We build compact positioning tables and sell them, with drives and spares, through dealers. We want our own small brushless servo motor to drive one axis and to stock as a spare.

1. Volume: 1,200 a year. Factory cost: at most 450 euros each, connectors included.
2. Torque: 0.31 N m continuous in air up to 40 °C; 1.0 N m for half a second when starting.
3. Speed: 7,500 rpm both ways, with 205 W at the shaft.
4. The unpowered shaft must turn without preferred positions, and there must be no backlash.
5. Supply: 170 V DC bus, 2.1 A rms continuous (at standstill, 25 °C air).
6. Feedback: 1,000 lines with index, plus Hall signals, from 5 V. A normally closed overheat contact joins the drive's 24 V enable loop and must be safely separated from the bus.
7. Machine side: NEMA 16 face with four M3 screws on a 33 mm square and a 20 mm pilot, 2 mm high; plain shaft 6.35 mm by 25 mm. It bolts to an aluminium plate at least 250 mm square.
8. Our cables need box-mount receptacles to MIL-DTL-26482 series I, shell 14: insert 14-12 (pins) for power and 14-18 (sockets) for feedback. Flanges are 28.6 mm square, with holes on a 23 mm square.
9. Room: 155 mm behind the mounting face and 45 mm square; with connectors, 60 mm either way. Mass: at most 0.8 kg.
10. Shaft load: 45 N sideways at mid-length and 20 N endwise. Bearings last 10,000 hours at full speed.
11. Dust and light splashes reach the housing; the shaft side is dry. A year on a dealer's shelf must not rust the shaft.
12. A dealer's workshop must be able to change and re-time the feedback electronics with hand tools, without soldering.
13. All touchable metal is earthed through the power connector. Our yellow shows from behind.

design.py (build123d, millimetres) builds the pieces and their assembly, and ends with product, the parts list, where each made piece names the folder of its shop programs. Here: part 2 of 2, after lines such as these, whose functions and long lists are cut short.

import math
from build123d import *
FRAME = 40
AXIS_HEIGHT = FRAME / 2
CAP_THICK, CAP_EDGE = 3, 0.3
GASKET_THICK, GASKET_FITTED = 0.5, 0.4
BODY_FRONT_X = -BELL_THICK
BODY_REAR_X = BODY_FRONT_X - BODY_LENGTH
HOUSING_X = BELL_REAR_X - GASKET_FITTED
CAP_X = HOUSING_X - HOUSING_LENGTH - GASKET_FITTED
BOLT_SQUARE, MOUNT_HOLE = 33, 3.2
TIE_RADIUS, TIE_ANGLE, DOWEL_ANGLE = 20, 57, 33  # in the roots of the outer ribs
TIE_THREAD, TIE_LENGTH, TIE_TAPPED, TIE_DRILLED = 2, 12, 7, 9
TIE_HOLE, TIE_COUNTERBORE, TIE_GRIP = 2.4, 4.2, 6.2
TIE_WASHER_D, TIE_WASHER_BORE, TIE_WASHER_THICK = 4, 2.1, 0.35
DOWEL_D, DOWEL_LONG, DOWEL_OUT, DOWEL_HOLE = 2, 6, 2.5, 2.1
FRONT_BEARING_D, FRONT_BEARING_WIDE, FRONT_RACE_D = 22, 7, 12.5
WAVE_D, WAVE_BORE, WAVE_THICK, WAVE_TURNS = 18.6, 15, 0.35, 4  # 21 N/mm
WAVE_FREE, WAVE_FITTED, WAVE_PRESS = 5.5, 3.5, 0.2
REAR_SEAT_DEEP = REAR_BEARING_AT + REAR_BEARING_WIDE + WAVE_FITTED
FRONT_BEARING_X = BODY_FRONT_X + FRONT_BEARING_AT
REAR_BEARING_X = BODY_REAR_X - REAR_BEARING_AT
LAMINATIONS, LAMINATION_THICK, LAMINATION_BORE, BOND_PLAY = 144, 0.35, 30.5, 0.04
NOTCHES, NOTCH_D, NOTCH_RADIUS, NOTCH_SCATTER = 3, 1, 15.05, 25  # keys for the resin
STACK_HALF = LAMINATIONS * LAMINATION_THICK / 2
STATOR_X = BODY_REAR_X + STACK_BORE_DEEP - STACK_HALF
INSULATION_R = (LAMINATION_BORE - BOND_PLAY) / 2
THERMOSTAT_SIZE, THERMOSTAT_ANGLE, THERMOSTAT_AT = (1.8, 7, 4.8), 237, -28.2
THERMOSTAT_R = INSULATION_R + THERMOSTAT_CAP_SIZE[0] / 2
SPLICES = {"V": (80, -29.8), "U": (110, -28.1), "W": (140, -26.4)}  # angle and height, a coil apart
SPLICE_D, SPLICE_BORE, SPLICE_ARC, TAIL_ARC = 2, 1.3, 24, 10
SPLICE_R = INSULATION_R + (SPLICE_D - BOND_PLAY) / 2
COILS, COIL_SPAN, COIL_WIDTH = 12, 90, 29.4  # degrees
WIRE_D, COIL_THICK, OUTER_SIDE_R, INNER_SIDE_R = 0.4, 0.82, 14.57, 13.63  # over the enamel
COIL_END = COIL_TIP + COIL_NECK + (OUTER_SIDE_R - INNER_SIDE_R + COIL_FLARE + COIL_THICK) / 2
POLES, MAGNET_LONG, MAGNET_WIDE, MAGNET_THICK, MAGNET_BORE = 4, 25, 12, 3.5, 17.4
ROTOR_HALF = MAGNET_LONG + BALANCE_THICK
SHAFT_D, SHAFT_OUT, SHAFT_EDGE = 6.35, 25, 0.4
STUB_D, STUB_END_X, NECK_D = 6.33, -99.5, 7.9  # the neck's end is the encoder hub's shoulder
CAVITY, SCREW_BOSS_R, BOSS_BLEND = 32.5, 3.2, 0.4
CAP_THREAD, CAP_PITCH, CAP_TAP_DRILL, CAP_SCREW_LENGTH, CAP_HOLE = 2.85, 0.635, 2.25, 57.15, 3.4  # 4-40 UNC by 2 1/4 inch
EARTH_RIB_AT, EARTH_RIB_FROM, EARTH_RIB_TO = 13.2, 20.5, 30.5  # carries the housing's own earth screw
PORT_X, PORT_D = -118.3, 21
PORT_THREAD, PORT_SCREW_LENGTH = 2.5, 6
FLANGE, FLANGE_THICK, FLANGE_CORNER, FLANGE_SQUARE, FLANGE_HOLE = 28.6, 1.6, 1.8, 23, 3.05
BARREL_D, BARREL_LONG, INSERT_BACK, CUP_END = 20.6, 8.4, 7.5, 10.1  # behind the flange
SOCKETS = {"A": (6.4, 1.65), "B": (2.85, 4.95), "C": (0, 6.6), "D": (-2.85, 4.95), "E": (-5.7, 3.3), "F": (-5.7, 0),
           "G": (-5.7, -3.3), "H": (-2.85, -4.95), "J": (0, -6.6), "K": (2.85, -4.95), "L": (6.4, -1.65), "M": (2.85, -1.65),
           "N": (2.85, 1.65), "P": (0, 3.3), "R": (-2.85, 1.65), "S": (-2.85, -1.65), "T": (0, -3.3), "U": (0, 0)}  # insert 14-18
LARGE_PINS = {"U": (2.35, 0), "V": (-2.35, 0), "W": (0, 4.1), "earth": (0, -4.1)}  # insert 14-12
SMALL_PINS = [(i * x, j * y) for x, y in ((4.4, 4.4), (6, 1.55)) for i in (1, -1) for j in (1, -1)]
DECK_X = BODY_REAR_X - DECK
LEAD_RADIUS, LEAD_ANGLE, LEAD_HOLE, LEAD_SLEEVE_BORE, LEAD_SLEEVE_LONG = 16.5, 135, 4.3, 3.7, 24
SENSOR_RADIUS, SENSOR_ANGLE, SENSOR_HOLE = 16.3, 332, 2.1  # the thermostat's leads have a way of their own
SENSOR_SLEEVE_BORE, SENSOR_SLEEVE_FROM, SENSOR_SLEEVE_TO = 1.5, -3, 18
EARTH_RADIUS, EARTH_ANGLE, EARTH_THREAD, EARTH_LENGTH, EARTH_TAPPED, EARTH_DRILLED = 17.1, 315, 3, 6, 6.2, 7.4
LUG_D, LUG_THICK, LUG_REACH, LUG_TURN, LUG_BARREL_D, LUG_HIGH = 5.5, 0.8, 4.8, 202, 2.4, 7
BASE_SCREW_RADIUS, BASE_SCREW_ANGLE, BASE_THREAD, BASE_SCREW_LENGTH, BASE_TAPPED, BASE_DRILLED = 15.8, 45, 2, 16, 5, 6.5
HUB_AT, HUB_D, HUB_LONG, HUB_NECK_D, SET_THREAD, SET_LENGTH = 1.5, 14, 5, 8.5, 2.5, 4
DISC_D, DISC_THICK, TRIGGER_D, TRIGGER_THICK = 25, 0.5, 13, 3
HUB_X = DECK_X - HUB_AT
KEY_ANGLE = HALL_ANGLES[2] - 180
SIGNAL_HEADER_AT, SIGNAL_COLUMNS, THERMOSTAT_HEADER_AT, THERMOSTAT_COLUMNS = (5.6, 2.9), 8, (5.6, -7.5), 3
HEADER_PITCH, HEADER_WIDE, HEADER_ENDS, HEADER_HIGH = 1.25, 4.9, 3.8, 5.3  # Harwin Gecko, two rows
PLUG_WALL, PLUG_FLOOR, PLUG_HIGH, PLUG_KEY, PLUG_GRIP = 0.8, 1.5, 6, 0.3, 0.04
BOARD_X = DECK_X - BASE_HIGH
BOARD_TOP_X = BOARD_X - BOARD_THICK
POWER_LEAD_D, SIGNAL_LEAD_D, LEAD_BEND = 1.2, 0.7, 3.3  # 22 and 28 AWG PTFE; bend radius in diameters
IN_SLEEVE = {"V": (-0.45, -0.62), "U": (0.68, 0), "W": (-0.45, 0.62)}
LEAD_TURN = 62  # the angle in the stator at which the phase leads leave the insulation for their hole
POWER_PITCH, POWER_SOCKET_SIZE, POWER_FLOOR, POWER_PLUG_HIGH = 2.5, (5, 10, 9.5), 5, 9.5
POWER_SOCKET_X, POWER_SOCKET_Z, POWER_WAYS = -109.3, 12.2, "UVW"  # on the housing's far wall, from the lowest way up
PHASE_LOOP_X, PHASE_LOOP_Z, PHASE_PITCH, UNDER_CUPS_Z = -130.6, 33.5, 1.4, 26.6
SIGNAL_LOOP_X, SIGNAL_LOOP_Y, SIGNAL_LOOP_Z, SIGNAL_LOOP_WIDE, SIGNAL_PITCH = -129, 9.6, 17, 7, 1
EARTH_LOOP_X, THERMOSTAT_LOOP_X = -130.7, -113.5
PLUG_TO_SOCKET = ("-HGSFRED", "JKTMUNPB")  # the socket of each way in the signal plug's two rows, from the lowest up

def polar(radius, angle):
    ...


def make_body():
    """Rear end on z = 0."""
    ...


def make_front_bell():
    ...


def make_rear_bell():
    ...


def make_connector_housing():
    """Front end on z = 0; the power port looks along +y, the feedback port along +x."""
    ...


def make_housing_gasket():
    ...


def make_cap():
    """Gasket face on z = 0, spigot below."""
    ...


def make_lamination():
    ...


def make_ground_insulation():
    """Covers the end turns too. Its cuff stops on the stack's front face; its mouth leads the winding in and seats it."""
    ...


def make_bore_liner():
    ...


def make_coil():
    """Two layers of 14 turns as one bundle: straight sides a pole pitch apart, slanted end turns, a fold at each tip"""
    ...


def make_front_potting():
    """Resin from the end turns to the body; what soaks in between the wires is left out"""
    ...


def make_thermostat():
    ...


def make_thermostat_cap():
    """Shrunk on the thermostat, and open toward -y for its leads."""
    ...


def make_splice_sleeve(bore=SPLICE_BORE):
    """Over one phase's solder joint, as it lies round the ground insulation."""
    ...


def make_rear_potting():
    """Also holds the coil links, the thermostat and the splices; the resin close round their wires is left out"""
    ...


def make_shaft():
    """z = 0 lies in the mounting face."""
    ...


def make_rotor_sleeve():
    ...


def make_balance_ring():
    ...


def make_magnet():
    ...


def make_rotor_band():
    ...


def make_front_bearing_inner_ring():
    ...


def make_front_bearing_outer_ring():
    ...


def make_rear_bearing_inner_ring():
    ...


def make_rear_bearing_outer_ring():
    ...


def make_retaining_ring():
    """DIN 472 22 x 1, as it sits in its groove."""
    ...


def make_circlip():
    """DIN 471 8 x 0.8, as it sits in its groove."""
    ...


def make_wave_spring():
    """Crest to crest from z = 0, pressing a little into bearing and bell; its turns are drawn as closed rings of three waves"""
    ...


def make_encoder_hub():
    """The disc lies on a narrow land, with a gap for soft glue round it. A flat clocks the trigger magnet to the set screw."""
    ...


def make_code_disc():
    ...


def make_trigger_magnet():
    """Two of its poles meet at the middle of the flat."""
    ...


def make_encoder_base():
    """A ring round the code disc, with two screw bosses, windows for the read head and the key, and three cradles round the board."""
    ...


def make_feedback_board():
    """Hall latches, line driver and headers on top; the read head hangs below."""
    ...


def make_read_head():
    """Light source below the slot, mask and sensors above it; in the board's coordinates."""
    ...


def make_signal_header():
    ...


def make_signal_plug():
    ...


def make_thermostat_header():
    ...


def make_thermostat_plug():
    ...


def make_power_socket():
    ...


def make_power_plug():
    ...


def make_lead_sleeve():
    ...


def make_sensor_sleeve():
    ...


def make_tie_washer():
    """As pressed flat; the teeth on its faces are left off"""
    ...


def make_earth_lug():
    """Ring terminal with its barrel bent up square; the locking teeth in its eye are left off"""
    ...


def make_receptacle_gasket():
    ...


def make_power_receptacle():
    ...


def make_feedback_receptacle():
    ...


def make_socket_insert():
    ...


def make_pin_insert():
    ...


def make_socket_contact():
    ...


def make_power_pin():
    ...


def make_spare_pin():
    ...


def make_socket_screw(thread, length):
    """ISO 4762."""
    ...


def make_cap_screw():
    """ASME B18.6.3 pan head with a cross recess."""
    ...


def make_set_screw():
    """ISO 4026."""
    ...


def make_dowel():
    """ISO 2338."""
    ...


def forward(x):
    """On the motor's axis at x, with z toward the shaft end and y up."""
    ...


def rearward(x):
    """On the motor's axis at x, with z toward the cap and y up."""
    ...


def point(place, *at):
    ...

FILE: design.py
def lead(diameter, colour, corners):
    """A wire along straight runs between corners, bent round at each."""
    ways = [(b - a).normalized() for a, b in zip(corners, corners[1:])]
    through = [(corners[0], ways[0])]
    for corner, before, after in zip(corners[1:], ways, ways[1:]):
        radius, half = LEAD_BEND * diameter, math.radians(before.get_angle(after)) / 2
        if half > 0.01:
            middle = corner + (after - before).normalized() * radius * (1 / math.cos(half) - 1)
            through += [(corner - before * radius * math.tan(half), before), *[(middle, (before + after).normalized())] * (half > 0.4),
                        (corner + after * radius * math.tan(half), after)]
    through.append((corners[-1], ways[-1]))
    return {"d": diameter, "finish": f"{colour} plastic", "through": [["stator", list(at), list(way)] for at, way in through]}


def coil_link(radius, start, arc):
    """Magnet wire from one coil's rear fold to another's."""
    angles = [start + arc * k / 4 for k in range(5)]
    return {"d": WIRE_D, "finish": "copper", "through": [
        ["stator", list(point(forward(STATOR_X), *polar(radius, a), -COIL_END - WIRE_D / 2)), [0, *polar(1, a + 90)]] for a in angles]}


if __name__ == "__main__":
    stator, front, rear, deck = forward(STATOR_X), forward(BODY_FRONT_X), rearward(BODY_REAR_X), rearward(DECK_X)
    board, board_top, cap = rearward(BOARD_X), rearward(BOARD_TOP_X), rearward(CAP_X)
    power = Pos(PORT_X, 0, FRAME + GASKET_FITTED)
    feedback = Pos(PORT_X, -FRAME / 2 - GASKET_FITTED, AXIS_HEIGHT) * Rot(90, 0, 0)
    earth = deck * Pos(*polar(EARTH_RADIUS, EARTH_ANGLE)) * Rot(0, 0, LUG_TURN)
    housing_earth = rearward(HOUSING_X) * Pos(0, -EARTH_RIB_AT, EARTH_RIB_TO) * Rot(0, 0, 180)
    lead_way = rear * Rot(0, 0, LEAD_ANGLE) * Pos(LEAD_RADIUS, 0)
    sensor_way = rear * Rot(0, 0, SENSOR_ANGLE) * Pos(SENSOR_RADIUS, 0)
    thermostat = stator * Rot(0, 0, THERMOSTAT_ANGLE) * Pos(THERMOSTAT_R, 0, THERMOSTAT_AT)
    hub = rearward(HUB_X) * Rot(0, 0, KEY_ANGLE - 180)
    signal_header, thermostat_header = board_top * Pos(*SIGNAL_HEADER_AT), board_top * Pos(*THERMOSTAT_HEADER_AT)
    power_socket = rearward(POWER_SOCKET_X) * Pos((POWER_SOCKET_SIZE[0] - CAVITY) / 2, POWER_SOCKET_Z - AXIS_HEIGHT)
    ties = [bell * at * Pos(0, 0, TIE_GRIP) for bell in (front, rear) for at in PolarLocations(TIE_RADIUS, 4, TIE_ANGLE)]
    tie_washer, splice_sleeve = make_tie_washer(), make_splice_sleeve()
    lamination, coil, magnet, balance_ring, dowel = make_lamination(), make_coil(), make_magnet(), make_balance_ring(), make_dowel()
    housing_gasket, receptacle_gasket = make_housing_gasket(), make_receptacle_gasket()
    socket, large_pin, small_pin = make_socket_contact(), make_power_pin(), make_spare_pin()
    tie_screw, port_screw = make_socket_screw(TIE_THREAD, TIE_LENGTH), make_socket_screw(PORT_THREAD, PORT_SCREW_LENGTH)
    board_screw, cap_screw = make_socket_screw(BASE_THREAD, BASE_SCREW_LENGTH), make_cap_screw()
    earth_lug, earth_screw = make_earth_lug(), make_socket_screw(EARTH_THREAD, EARTH_LENGTH)
    assembly = Compound(children=[
        forward(BODY_REAR_X) * make_body(),  # Body-1
        front * make_front_bell(),  # Front bell-1
        rear * make_rear_bell(),  # Rear bell-1
        *[bell * Pos(*polar(TIE_RADIUS, DOWEL_ANGLE), DOWEL_OUT - DOWEL_LONG) * dowel for bell in (front, rear)],  # Dowel
        *[at * Pos(0, 0, TIE_WASHER_THICK) * tie_screw for at in ties],  # Tie screw
        *[at * tie_washer for at in ties],  # Tie washer
        *[stator * Pos(0, 0, STACK_HALF - k * LAMINATION_THICK) * Rot(0, 0, k * NOTCH_SCATTER) * lamination for k in range(1, LAMINATIONS + 1)],  # Lamination
        stator * make_ground_insulation(),  # Ground insulation-1
        stator * make_bore_liner(),  # Bore liner-1
        *[stator * Rot(0, 0, 360 * (k + 0.5) / COILS) * coil for k in range(COILS)],  # Coil
        *[stator * Pos(0, 0, z) * Rot(0, 0, angle) * splice_sleeve for angle, z in SPLICES.values()],  # Splice sleeve
        thermostat * make_thermostat(),  # Thermostat-1
        thermostat * make_thermostat_cap(),  # Thermostat cap-1
        sensor_way * make_sensor_sleeve(),  # Sensor sleeve-1
        stator * make_front_potting(),  # Front potting-1
        stator * make_rear_potting(),  # Rear potting-1
        forward(0) * make_shaft(),  # Shaft-1
        stator * make_rotor_sleeve(),  # Rotor sleeve-1
        *[stator * Pos(0, 0, z) * balance_ring for z in (MAGNET_LONG, -ROTOR_HALF)],  # Balance ring
        *[stator * Pos(0, 0, z) * Rot(0, 0, 360 * k / POLES) * magnet for z in (0, -MAGNET_LONG) for k in range(POLES)],  # Magnet
        stator * make_rotor_band(),  # Rotor band-1
        forward(FRONT_BEARING_X) * make_front_bearing_inner_ring(),  # Front bearing inner ring-1
        forward(FRONT_BEARING_X) * make_front_bearing_outer_ring(),  # Front bearing outer ring-1
        forward(FRONT_BEARING_X) * make_retaining_ring(),  # Retaining ring-1
        forward(FRONT_BEARING_X + FRONT_BEARING_WIDE) * make_circlip(),  # Circlip-1
        rearward(REAR_BEARING_X) * make_rear_bearing_inner_ring(),  # Rear bearing inner ring-1
        rearward(REAR_BEARING_X) * make_rear_bearing_outer_ring(),  # Rear bearing outer ring-1
        rear * Pos(0, 0, REAR_SEAT_DEEP - WAVE_FITTED) * make_wave_spring(),  # Wave spring-1
        lead_way * make_lead_sleeve(),  # Lead sleeve-1
        *[at * earth_lug for at in (earth, housing_earth)],  # Earth lug
        *[at * Pos(0, 0, LUG_THICK) * earth_screw for at in (earth, housing_earth)],  # Earth screw
        hub * make_encoder_hub(),  # Encoder hub-1
        hub * Pos(-STUB_D / 2 - SET_LENGTH, 0, HUB_LONG / 2) * Rot(0, -90, 0) * make_set_screw(),  # Set screw-1
        hub * Pos(0, 0, HUB_LONG) * make_code_disc(),  # Code disc-1
        hub * Pos(0, 0, HUB_LONG + DISC_THICK) * make_trigger_magnet(),  # Trigger magnet-1
        deck * make_encoder_base(),  # Encoder base-1
        board * make_feedback_board(),  # Feedback board-1
        board * make_read_head(),  # Read head-1
        signal_header * make_signal_header(),  # Signal header-1
        signal_header * Pos(0, 0, PLUG_FLOOR) * make_signal_plug(),  # Signal plug-1
        thermostat_header * make_thermostat_header(),  # Thermostat header-1
        thermostat_header * Pos(0, 0, PLUG_FLOOR) * make_thermostat_plug(),  # Thermostat plug-1
        power_socket * make_power_socket(),  # Power socket-1
        power_socket * Pos(0, 0, POWER_FLOOR) * make_power_plug(),  # Power plug-1
        *[board_top * at * board_screw for at in PolarLocations(BASE_SCREW_RADIUS, 2, BASE_SCREW_ANGLE)],  # Board screw
        rearward(HOUSING_X) * make_connector_housing(),  # Connector housing-1
        *[rearward(x + GASKET_FITTED / 2) * housing_gasket for x in (HOUSING_X, CAP_X)],  # Housing gasket
        cap * make_cap(),  # Cap-1
        *[cap * at * Pos(0, 0, CAP_THICK) * cap_screw for at in GridLocations(BOLT_SQUARE, BOLT_SQUARE, 2, 2)],  # Cap screw
        *[port * Pos(0, 0, -GASKET_FITTED / 2) * receptacle_gasket for port in (power, feedback)],  # Receptacle gasket
        power * make_power_receptacle(),  # Power receptacle-1
        power * make_pin_insert(),  # Pin insert-1
        *[power * Pos(*at) * large_pin for at in LARGE_PINS.values()],  # Power pin
        *[power * Pos(*at) * small_pin for at in SMALL_PINS],  # Spare pin
        feedback * make_feedback_receptacle(),  # Feedback receptacle-1
        feedback * make_socket_insert(),  # Socket insert-1
        *[feedback * Pos(*at) * socket for at in SOCKETS.values()],  # Socket contact
        *[port * at * Pos(0, 0, FLANGE_THICK) * port_screw for port in (power, feedback) for at in GridLocations(FLANGE_SQUARE, FLANGE_SQUARE, 2, 2)],  # Receptacle screw
    ])

    def copies(name, count, first=1):
        return [f"{name}-{k}" for k in range(first, first + count)]

    def phase_lead(phase, colour):
        """From its splice, round the end turns, through the sleeve, and in a loop by the cap into the power plug."""
        (angle, z), way = SPLICES[phase], POWER_WAYS.index(phase)
        turn, clear = point(lead_way, *IN_SLEEVE[phase], BODY_REAR_X - STATOR_X - z), point(lead_way, *IN_SLEEVE[phase], LEAD_SLEEVE_LONG + 1)
        end = point(power_socket, 0, (way - 1) * POWER_PITCH, POWER_FLOOR + POWER_PLUG_HIGH)
        x, high = PHASE_LOOP_X + way * PHASE_PITCH, PHASE_LOOP_Z - way * POWER_PITCH
        around = [point(stator, *polar(SPLICE_R, a), z) for a in (*range(angle, LEAD_TURN + TAIL_ARC // 2, -TAIL_ARC), LEAD_TURN)]
        return lead(POWER_LEAD_D, colour, [*around, turn, clear, Vector(PORT_X, end.Y, high), Vector(x, end.Y, high), Vector(x, end.Y, end.Z), end])

    def pin_lead(phase, colour):
        """From the back of the power socket, up behind the board, and over the signal leads into its pin's solder cup."""
        way = POWER_WAYS.index(phase)
        start, cup = point(power_socket, 0, (way - 1) * POWER_PITCH, 0), point(power, *LARGE_PINS[phase], -INSERT_BACK)
        x = start.X + LEAD_BEND * POWER_LEAD_D + 0.1
        return lead(POWER_LEAD_D, colour, [start, Vector(x, start.Y, start.Z), Vector(x, (way + 2) * POWER_PITCH, UNDER_CUPS_Z), Vector(cup.X, cup.Y, UNDER_CUPS_Z), cup])

    def earth_lead(lug, *corners):
        """From a lug's barrel, round a service loop by the cap through corners (y, z), to the earth pin's cup, which takes both leads."""
        barrel, cup = point(lug, LUG_REACH, 0, LUG_THICK), point(power, *LARGE_PINS["earth"], -INSERT_BACK)
        loop = [Vector(EARTH_LOOP_X, y, z) for y, z in ((barrel.Y, barrel.Z), *corners)]
        return lead(POWER_LEAD_D, "green", [barrel, *loop, Vector(cup.X, cup.Y, UNDER_CUPS_Z), cup])

    def coil_tail(phase):
        """From a phase's splice, along the ground insulation and over its end, to the fold of the phase's first coil."""
        angle, z = SPLICES[phase]
        tail, lying, fold = angle + SPLICE_ARC / 2 + TAIL_ARC, INSULATION_R + 0.7 * WIRE_D, -COIL_END - WIRE_D / 2
        corners = [(SPLICE_R, angle, z), (SPLICE_R, angle + SPLICE_ARC / 2, z), (lying, tail, z), (lying, tail, fold), (INNER_SIDE_R + WIRE_D, tail, fold)]
        return {**lead(WIRE_D, "", [point(stator, *polar(r, a), at) for r, a, at in corners]), "finish": "copper"}

    def thermostat_lead(side):
        """From the thermostat's end, through the sensor sleeve, and in a loop into the thermostat plug."""
        terminal, beside = point(thermostat, 0, -THERMOSTAT_SIZE[1] / 2, side * SIGNAL_PITCH / 2), side * SENSOR_SLEEVE_BORE / 4
        turn, clear = point(sensor_way, 0, beside, BODY_REAR_X - terminal.X), point(sensor_way, 0, beside, SENSOR_SLEEVE_TO + 2)
        end = point(thermostat_header, -HEADER_PITCH / 2, side * HEADER_PITCH, PLUG_FLOOR + PLUG_HIGH)
        return lead(SIGNAL_LEAD_D, "yellow", [terminal, turn, clear, Vector(THERMOSTAT_LOOP_X, end.Y - 4.8, end.Z - 1), Vector(THERMOSTAT_LOOP_X, end.Y, end.Z), end])

    def signal_lead(row, column, colour):
        """From the signal plug, once round the housing in a flat service loop, into its socket's solder cup."""
        across, inset = (column - (SIGNAL_COLUMNS - 1) / 2) * HEADER_PITCH, row * SIGNAL_PITCH
        start = point(signal_header, (row - 0.5) * HEADER_PITCH, across, PLUG_FLOOR + PLUG_HIGH)
        cup = point(feedback, *SOCKETS[PLUG_TO_SOCKET[row][column]], -INSERT_BACK)
        near, far = start.X - LEAD_BEND * SIGNAL_LEAD_D - 0.1 - inset, SIGNAL_LOOP_X + inset
        out, back = SIGNAL_LOOP_Y - inset, SIGNAL_LOOP_Y - SIGNAL_LOOP_WIDE + inset
        loop = [Vector(x, y, SIGNAL_LOOP_Z + across) for x, y in ((near, out), (far, out), (far, back), (cup.X, back), (cup.X, back - 4))]
        return lead(SIGNAL_LEAD_D, colour, [start, Vector(near, start.Y, start.Z), *loop, cup + (0, 4, 0), cup])

    def tie_group(k, tip):
        return {"group": f"tie {k}", "steps": [{"put": [f"Tie screw-{k}"]}, {"put": [f"Tie washer-{k}"], "from": tip, "travel": 14}]}

    power_parts = ["Power receptacle-1", "Pin insert-1", *copies("Power pin", 4), *copies("Spare pin", 8)]
    feedback_parts = ["Feedback receptacle-1", "Socket insert-1", *copies("Socket contact", 18)]
    POWER_RECEPTACLE = "box-mount receptacle PT02E-14-12P, 600 V, 13 A"
    FEEDBACK_RECEPTACLE = "box-mount receptacle PT02E-14-18S, 600 V, 7.5 A"
    FRONT, REAR = [1, 0, 0], [-1, 0, 0]
    PHASE_COLOURS = {"U": "red", "V": "white", "W": "black"}
    SIGNAL_COLOURS = (("", "yellow", "yellow", "grey", "purple", "brown", "black", "red"), ("black", "red", "white", "grey", "green", "blue", "orange", "brown"))

    product = {
        "name": "Size 16 slotless brushless servo motor",
        "yearly": 1200,
        "pieces": {
            "Body": {"folder": "body", "material": "aluminium 6063-T6", "finish": "#17161f anodised"},
            "Front bell": {"folder": "front_bell", "material": "aluminium 6061-T6", "finish": "#17161f anodised"},
            "Rear bell": {"folder": "rear_bell", "material": "aluminium 6061-T6", "finish": "#17161f anodised"},
            "Connector housing": {"folder": "connector_housing", "material": "aluminium 6063-T6", "finish": "#17161f anodised"},
            "Cap": {"folder": "cap", "material": "aluminium 6061-T6", "finish": "#fdb515 paint"},
            # 50 Shore A, so that four cap screws at 0.5 N m squeeze it by up to a fifth.
            "Housing gasket": {"folder": "housing_gasket", "material": "rubber NBR", "finish": "black rubber"},
            # The strip comes coated with bonding varnish.
            "Lamination": {"folder": "lamination", "material": "electrical steel M270-35A", "finish": "steel"},
            "Shaft": {"folder": "shaft", "material": "stainless steel 303", "finish": "stainless steel"},
            "Rotor sleeve": {"folder": "rotor_sleeve", "material": "free-cutting steel 11SMnPb30", "finish": "steel"},
            "Balance ring": {"folder": "balance_ring", "material": "brass C360", "finish": "brass"},
            "Encoder hub": {"folder": "encoder_hub", "material": "aluminium 6061-T6", "finish": "aluminium"},
            "Encoder base": {"folder": "encoder_base", "material": "PPS-GF40", "finish": "black plastic"},
            "Feedback board": {"folder": "feedback_board", "material": "FR4", "finish": "green plastic"},
            "Coil": {"bought": "self-bonding magnet wire 0.355, class 180, 4.2 m for 28 turns", "material": "copper", "finish": "copper", "grams": 3.8},
            "Ground insulation": {"bought": "polyimide tube 30.5 x 0.15 x 64, cuffed and flared, 10 kV", "material": "polyimide", "finish": "#c8791e plastic", "grams": 1.5},
            "Splice sleeve": {"bought": "acrylic glass sleeving 1.3 x 7, class F, 4 kV", "material": "glass braid", "finish": "#e6e0cf plastic", "grams": 0.02},
            "Bore liner": {"bought": "glass-epoxy tube 26 x 0.2 x 61", "material": "glass epoxy", "finish": "#cfd39a plastic", "grams": 1.8},
            "Front potting": {"bought": "ceramic-filled potting epoxy, 1.3 W/m K, 2 ml", "material": "epoxy", "finish": "#3b5f8f plastic", "grams": 4.3},
            "Rear potting": {"bought": "ceramic-filled potting epoxy, 1.3 W/m K, 2.5 ml", "material": "epoxy", "finish": "#3b5f8f plastic", "grams": 5.2},
            "Rotor band": {"bought": "aramid roving, epoxy-wetted", "material": "aramid cord", "finish": "#d6b845 plastic", "grams": 1.7},
            "Magnet": {"bought": "NdFeB arc magnet N42SH, 24.4 x 17.4 x 12 x 25", "material": "neodymium", "finish": "nickel", "grams": 8.4},
            "Thermostat": {"bought": "bimetal thermostat 130 C, normally closed, 250 V 1 A", "finish": "white plastic", "grams": 0.3},
            "Thermostat cap": {"bought": "aramid-polyester shrink cap 5 x 8, class F, 2.5 kV", "material": "polyester film", "finish": "#e6e0cf plastic", "grams": 0.03},
            "Front bearing inner ring": {"bought": "BEARING 608"},
            "Front bearing outer ring": {"bought": "BEARING 608"},
            "Rear bearing inner ring": {"bought": "BEARING 698"},
            "Rear bearing outer ring": {"bought": "BEARING 698"},
            "Retaining ring": {"bought": "internal circlip DIN 472 22 x 1", "material": "spring steel", "finish": "blackened steel", "flexible": True, "grams": 1},
            "Circlip": {"bought": "external circlip DIN 471 8 x 0.8", "material": "spring steel", "finish": "blackened steel", "flexible": True, "grams": 0.2},
            "Wave spring": {"bought": f"crest-to-crest wave spring {WAVE_D} x {WAVE_BORE} x {WAVE_THICK}, {WAVE_FREE} free, 42 N at {WAVE_FITTED}",
                            "material": "spring steel", "finish": "steel", "flexible": True, "grams": 1},
            "Code disc": {"bought": "glass code disc 25 x 8.5, 1000 lines and index", "material": "glass", "finish": "chrome", "grams": 0.6},
            "Trigger magnet": {"bought": "bonded NdFeB ring magnet 13 x 8.5 x 3 with a flat, four poles, 150 C", "finish": "dark grey plastic", "grams": 1.4},
            "Read head": {"bought": "optical encoder read head, 1000 lines, A, B and index, 5 V 30 mA, 500 kHz, 125 C", "finish": "black plastic", "grams": 1},
            "Signal header": {"bought": "Gecko header G125-MS11605L0P, 16 ways, 2 A, 150 C", "finish": "black plastic", "grams": 0.5},
            "Signal plug": {"bought": "Gecko plug G125-2041696L0, 16 ways, 2 A, 150 C", "finish": "dark grey plastic", "grams": 0.4},
            "Thermostat header": {"bought": "Gecko header G125-MS10605L0P, 6 ways, 2 A, 150 C", "finish": "black plastic", "grams": 0.2},
            "Thermostat plug": {"bought": "Gecko plug G125-2040696L0, 6 ways, 2 A, 150 C", "finish": "dark grey plastic", "grams": 0.2},
            "Power socket": {"bought": "keyed latching wire socket, 3 ways at 2.5, 250 V 8 A, 125 C", "finish": "#e8e0c8 plastic", "grams": 0.6},
            "Power plug": {"bought": "keyed latching wire plug, 3 ways at 2.5, 250 V 8 A, 125 C", "finish": "white plastic", "grams": 0.6},
            "Lead sleeve": {"bought": "glass-fibre sleeving 3.7 x 24", "material": "glass braid", "finish": "#e6e0cf plastic", "grams": 0.2},
            "Sensor sleeve": {"bought": "acrylic glass sleeving 1.5 x 21, class F, 4 kV", "material": "glass braid", "finish": "#e6e0cf plastic", "grams": 0.05},
            "Earth lug": {"bought": "toothed locking ring terminal M3, bent 90 degrees", "material": "copper", "finish": "tin", "grams": 0.4},
            "Power receptacle": {"bought": POWER_RECEPTACLE, "material": "aluminium", "finish": "nickel", "grams": 6.6},
            "Pin insert": {"bought": POWER_RECEPTACLE, "finish": "black plastic", "grams": 4},
            "Power pin": {"bought": POWER_RECEPTACLE, "material": "brass", "finish": "gold", "grams": 0.6},
            "Spare pin": {"bought": POWER_RECEPTACLE, "material": "brass", "finish": "gold", "grams": 0.3},
            "Feedback receptacle": {"bought": FEEDBACK_RECEPTACLE, "material": "aluminium", "finish": "nickel", "grams": 6.6},
            "Socket insert": {"bought": FEEDBACK_RECEPTACLE, "finish": "black plastic", "grams": 5.5},
            "Socket contact": {"bought": FEEDBACK_RECEPTACLE, "material": "brass", "finish": "gold", "grams": 0.5},
            "Receptacle gasket": {"bought": "flange gasket for shell 14, 0.5", "material": "rubber NBR", "finish": "black rubber", "grams": 0.3},
            "Dowel": {"bought": f"ISO2338 {DOWEL_D}x{DOWEL_LONG}"},
            "Tie screw": {"bought": f"ISO4762 M{TIE_THREAD}x{TIE_LENGTH}", "finish": "zinc steel"},
            "Tie washer": {"bought": "serrated lock washer 4 x 0.35, captive on its M2 screw", "material": "spring steel", "finish": "zinc steel", "grams": 0.02},
            "Board screw": {"bought": f"ISO4762 M{BASE_THREAD}x{BASE_SCREW_LENGTH}", "finish": "blackened steel"},
            "Earth screw": {"bought": f"ISO4762 M{EARTH_THREAD}x{EARTH_LENGTH}", "finish": "zinc steel"},
            "Set screw": {"bought": f"ISO4026 M{SET_THREAD}x{SET_LENGTH}", "finish": "blackened steel"},
            "Receptacle screw": {"bought": f"ISO4762 M{PORT_THREAD}x{PORT_SCREW_LENGTH}", "finish": "blackened steel"},

            "Cap screw": {"bought": "pan head machine screw 4-40 x 2 1/4", "material": "steel", "finish": "blackened steel", "grams": 2.5,
                          "threads": [{"male": True, "d": CAP_THREAD, "pitch": CAP_PITCH, "from": [0, 0, 0], "to": [0, 0, -CAP_SCREW_LENGTH]}]},
        },
        "bodies": {
            "stator": ["Body-1"],
            "rotor": ["Shaft-1", "Rotor sleeve-1", *copies("Balance ring", 2), *copies("Magnet", 2 * POLES), "Rotor band-1", "Front bearing inner ring-1",
                      "Rear bearing inner ring-1", "Circlip-1", "Encoder hub-1", "Set screw-1", "Code disc-1", "Trigger magnet-1"],
        },
        # Glue in the stator, on the magnets and under the power socket is epoxy, cured at 130 C and good to 155 C.
        # Code disc and trigger magnet take silicone, cured cold, which lets the hub grow under the glass. The 608 takes retaining compound.
        # Sealant goes on the bells' spigots only: the joint faces of bells and body are masked, and stay dry.
        # Tie and earth screws go in dry, locked by their teeth; the others take thread locker, which also seals the receptacles' screw holes.
        "joins": [
            *[[name, "Body-1", "glue"] for name in copies("Lamination", LAMINATIONS)],
            *[[f"Lamination-{k}", f"Lamination-{k + 1}", "glue"] for k in range(1, LAMINATIONS)],
            *[["Ground insulation-1", name, "glue"] for name in copies("Lamination", LAMINATIONS)],
            *[[name, "Body-1", "press"] for name in copies("Dowel", 2)],  # m6 tapped into H7, and captive under the bell
            ["Ground insulation-1", "Front potting-1", "glue"], ["Ground insulation-1", "Rear potting-1", "glue"],
            *[[name, tube_name, "glue"] for name in copies("Coil", COILS) for tube_name in ("Bore liner-1", "Ground insulation-1")],
            ["Front potting-1", "Body-1", "glue"], ["Rear potting-1", "Body-1", "glue"], ["Thermostat-1", "Thermostat cap-1", "glue"],
            *[[name, "Rear potting-1", "glue"] for name in ("Thermostat cap-1", "Sensor sleeve-1", *copies("Splice sleeve", 3))],
            ["Rotor sleeve-1", "Shaft-1", "press"],
            *[[name, holder, "glue"] for name in copies("Balance ring", 2) for holder in ("Shaft-1", "Rotor band-1")],
            *[[name, holder, "glue"] for name in copies("Magnet", 2 * POLES) for holder in ("Rotor sleeve-1", "Rotor band-1")],
            ["Front bearing inner ring-1", "Shaft-1", "press"], ["Rear bearing inner ring-1", "Shaft-1", "press"],
            ["Front bearing outer ring-1", "Front bell-1", "glue"],
            ["Code disc-1", "Encoder hub-1", "glue"], ["Trigger magnet-1", "Encoder hub-1", "glue"],
            *[[name, "Feedback board-1", "solder"] for name in ("Read head-1", "Signal header-1", "Thermostat header-1")],
            ["Lead sleeve-1", "Rear bell-1", "glue"], ["Power socket-1", "Connector housing-1", "glue"],
            # The plugs are pushed in and pulled out by hand
            ["Signal plug-1", "Signal header-1", "press"], ["Thermostat plug-1", "Thermostat header-1", "press"], ["Power plug-1", "Power socket-1", "press"],
        ],
        "joints": [{"name": "shaft", "type": "hinge", "on": "stator", "moves": "rotor", "at": [0, 0, AXIS_HEIGHT], "axis": FRONT}],
        # 0.19 N m for each ampere rms cold and 0.172 hot: rated torque takes 1.8 A hot, the peak 5.8 A, and 205 W at 7500 rpm takes 135 V peak.
        "drives": [{"joint": "shaft", "by": ["Coil-1", "Magnet-1"], "rated": 0.31, "peak": 1.0, "speed": 7500 * 6, "brake": False}],
        # Power rail: the drive's 170 V bus, 2.1 A rms and 5.8 A at peak, by three 13 A pins, 22 AWG leads and the 8 A power plug to the star winding.
        # The fuse is the drive's. The eight small pins and sockets A, C and L stay free.
        # On a 250 square aluminium plate the winding rises 1.93 K a watt. At rated torque it reaches 97 C in 25 C air and 116 C in 40 C air,
        # and 10 K more at full speed; the 2.1 A, which is rated at standstill in 25 C air, takes it to 134 C.
        # The thermostat, between winding and body, opens at about 142 C in the winding; the board is then at 114 to 118 C, and its parts bear 125 C.
        # Earth: the fourth large pin, by one unbroken lead, lug and screw to the rear bell and by another to the connector housing, on masked spots.
        # Each bell is bonded to the body by its bare joint face, and by four plated screws in bare threads, on serrated washers.
        # Cap and receptacles are earthed through their screws, on bare metal.
        # The shaft's way to earth is the 698 and the wave spring, which presses on the rear bell's masked seat.
        # Signal rail: the drive's 5 V, 0.15 A, by sockets D and K (plus) and E and J (minus) and the signal plug to the feedback board.
        # Encoder: read head, line driver, and the pairs T M (channel A), U N (channel B) and P B (index) to the drive's counter.
        # Hall latches: sockets S, F and R to the drive's commutation inputs.
        # Thermostat: by its plug, the board and sockets H and G, in the drive's 24 V enable loop. The ground insulation, and its own cap and sleeve,
        # part it doubly from the winding (tested at 3 kV). The stop circuit is the drive's; the motor has no brake and no fan.
        "cables": [
            *[run(phase, colour) for run in (phase_lead, pin_lead) for phase, colour in PHASE_COLOURS.items()],
            *[coil_tail(phase) for phase in SPLICES],
            earth_lead(earth, (-10, UNDER_CUPS_Z)), earth_lead(housing_earth, (-2, UNDER_CUPS_Z)),
            thermostat_lead(1), thermostat_lead(-1),
            *[signal_lead(row, column, colour) for row in (0, 1) for column, colour in enumerate(SIGNAL_COLOURS[row]) if colour],
            *[coil_link(INNER_SIDE_R + (phase - 1) * 0.55, 360 * (phase + 3 * k + 3.6) / COILS, 0.9 * COIL_SPAN) for phase in range(3) for k in range(3)],
            coil_link(OUTER_SIDE_R + 0.1, 360 * 0.5 / COILS, 2 * 360 / COILS),  # star point
        ],
        "order": [
            {"put": ["Body-1"]},
            # The rings fall from the die on to a mandrel, and are baked there under a clamp.
            {"group": "stack", "steps": [{"put": ["Lamination-1"]}, *[{"put": [name], "from": REAR, "travel": 1} for name in copies("Lamination", LAMINATIONS - 1, first=2)]]},
            {"put": ["@stack"], "from": REAR, "travel": 62},
            {"put": ["Ground insulation-1"], "from": FRONT, "travel": 70},
            # The coils are wound flat on a former, then lapped and pressed on the liner
            {"group": "winding", "steps": [{"put": ["Bore liner-1"]}, *[{"put": [name], "in_place": "wound"} for name in copies("Coil", COILS)]]},
            {"put": ["@winding"], "from": FRONT, "travel": 75},
            # Each splice is soldered and sleeved outside the body, then laid round the insulation.
            {"put": copies("Splice sleeve", 3), "from": REAR, "travel": 15},
            {"group": "thermostat", "steps": [
                {"put": ["Thermostat-1"]},
                {"put": ["Thermostat cap-1"], "from": [0, *polar(1, THERMOSTAT_ANGLE + 90)], "travel": 10}]},
            {"put": ["@thermostat"], "from": REAR, "travel": 15},
            {"put": ["Sensor sleeve-1"], "from": REAR, "travel": 15},
            {"put": ["Front potting-1"], "in_place": "poured"},
            {"put": ["Rear potting-1"], "in_place": "poured"},
            {"put": ["Dowel-1"], "from": FRONT, "travel": 10},
            {"put": ["Dowel-2"], "from": REAR, "travel": 10},
            {"group": "front end", "steps": [
                {"put": ["Front bell-1"]},
                {"put": ["Front bearing outer ring-1", "Front bearing inner ring-1"], "from": REAR, "travel": 15},
                {"put": ["Retaining ring-1"], "from": REAR, "travel": 10},
                {"group": "rotor", "steps": [
                    {"put": ["Shaft-1"]},
                    {"put": ["Balance ring-1"], "from": REAR, "travel": 90},
                    {"put": ["Rotor sleeve-1"], "from": REAR, "travel": 90},
                    *[{"put": [name], "from": [0, *polar(1, 360 * k / POLES)], "travel": 15} for k, name in enumerate(copies("Magnet", 2 * POLES))],
                    {"put": ["Balance ring-2"], "from": REAR, "travel": 35},
                    {"put": ["Rotor band-1"], "in_place": "wound"},
                    {"put": ["Rear bearing inner ring-1", "Rear bearing outer ring-1"], "from": REAR, "travel": 25}]},
                {"put": ["@rotor"], "from": REAR, "travel": 40},
                {"put": ["Circlip-1"], "from": FRONT, "travel": 30}]},
            {"put": ["@front end"], "from": FRONT, "travel": 100},
            *[step for k in range(1, 5) for step in (tie_group(k, REAR), {"put": [f"@tie {k}"], "from": FRONT, "travel": 20})],
            {"group": "rear end", "steps": [
                {"put": ["Rear bell-1"]},
                {"put": ["Wave spring-1"], "from": FRONT, "travel": 15}]},
            {"put": ["@rear end"], "from": REAR, "travel": 30},
            *[step for k in range(5, 9) for step in (tie_group(k, FRONT), {"put": [f"@tie {k}"], "from": REAR, "travel": 30})],
            {"put": ["Encoder base-1"], "from": REAR, "travel": 15},
            {"group": "code wheel", "steps": [
                {"put": ["Encoder hub-1"]},
                {"put": ["Code disc-1"], "from": REAR, "travel": 8},
                {"put": ["Trigger magnet-1"], "from": REAR, "travel": 8}]},
            {"group": "sensor board", "steps": [
                {"put": ["Feedback board-1"]},
                {"put": ["Signal header-1", "Thermostat header-1"], "from": REAR, "travel": 8},
                {"put": ["Read head-1"], "from": FRONT, "travel": 8}]},
            # Wheel and board go on as one, the disc held in the head's slot by a plastic gap shim that is then drawn out.
            {"put": ["@code wheel", "@sensor board"], "from": REAR, "travel": 15},
            {"put": copies("Board screw", 2), "from": REAR, "travel": 22},
            # The hub is pushed on to its shoulder, phased and locked through the base's key window.
            {"put": ["Set screw-1"], "from": [0, *polar(1, 180 - KEY_ANGLE)], "travel": 20},
            # The stator's leads pass bell and sleeves with bare crimp contacts, which are then clicked into their plugs.
            {"put": ["Lead sleeve-1"], "from": REAR, "travel": 30},
            {"put": ["Thermostat plug-1"], "from": REAR, "travel": 5},
            {"put": ["Housing gasket-1"], "from": REAR, "travel": 25},
            # The receptacles are wired on the bench; their leads, with plug, socket and lugs, go in through the ports.
            {"group": "wired housing", "steps": [
                {"put": ["Connector housing-1"]},
                {"put": ["Receptacle gasket-1"], "from": [0, 0, 1], "travel": 10},
                {"put": power_parts, "from": [0, 0, 1], "travel": 15},
                {"put": copies("Receptacle screw", 4), "from": [0, 0, 1], "travel": 20},
                {"put": ["Power socket-1"], "from": REAR, "travel": 24},
                {"put": ["Earth lug-2"], "from": REAR, "travel": 20},
                {"put": ["Earth screw-2"], "from": REAR, "travel": 25},
                {"put": ["Receptacle gasket-2"], "from": [0, -1, 0], "travel": 10},
                {"put": feedback_parts, "from": [0, -1, 0], "travel": 15},
                {"put": copies("Receptacle screw", 4, first=5), "from": [0, -1, 0], "travel": 20}]},
            # The housing waits 30 back while the signal plug and the bell's earth lug, which hang out of its mouth, are fitted in the open.
            {"put": ["Earth lug-1"], "from": REAR, "travel": 8},
            {"put": ["Earth screw-1"], "from": REAR, "travel": 15},
            {"put": ["Signal plug-1"], "from": REAR, "travel": 5},
            {"put": ["@wired housing"], "from": REAR, "travel": 30},
            # The phase leads reach out of the housing's open end, where the power plug is mated last.
            {"put": ["Power plug-1"], "from": REAR, "travel": 12},
            {"put": ["Housing gasket-2"], "from": REAR, "travel": 10},
            {"put": ["Cap-1"], "from": REAR, "travel": 10},
            {"put": copies("Cap screw", 4), "from": REAR, "travel": 60},
        ],
        "show": [{"move": {"shaft": 360}, "seconds": 1.5}, {"move": {"shaft": 180}, "seconds": 1}, {"move": {"shaft": 2160}, "seconds": 3.5, "steady": True}],
        "stands": False,
        "mounted": ["Front bell-1"],
        "spec": {
            "size": [164, 53, 53], "grams": 700, "volts": 170, "watts": 205,
            "mates": [["Front bell-1", f"holes {BOLT_SQUARE}"]],
            "loads": [{"on": "Shaft-1", "newtons": 45, "way": [0, 0, -1], "at": [SHAFT_OUT / 2, 0, AXIS_HEIGHT]},
                      {"joint": "shaft", "newton_metres": 1.0}],
        },
    }
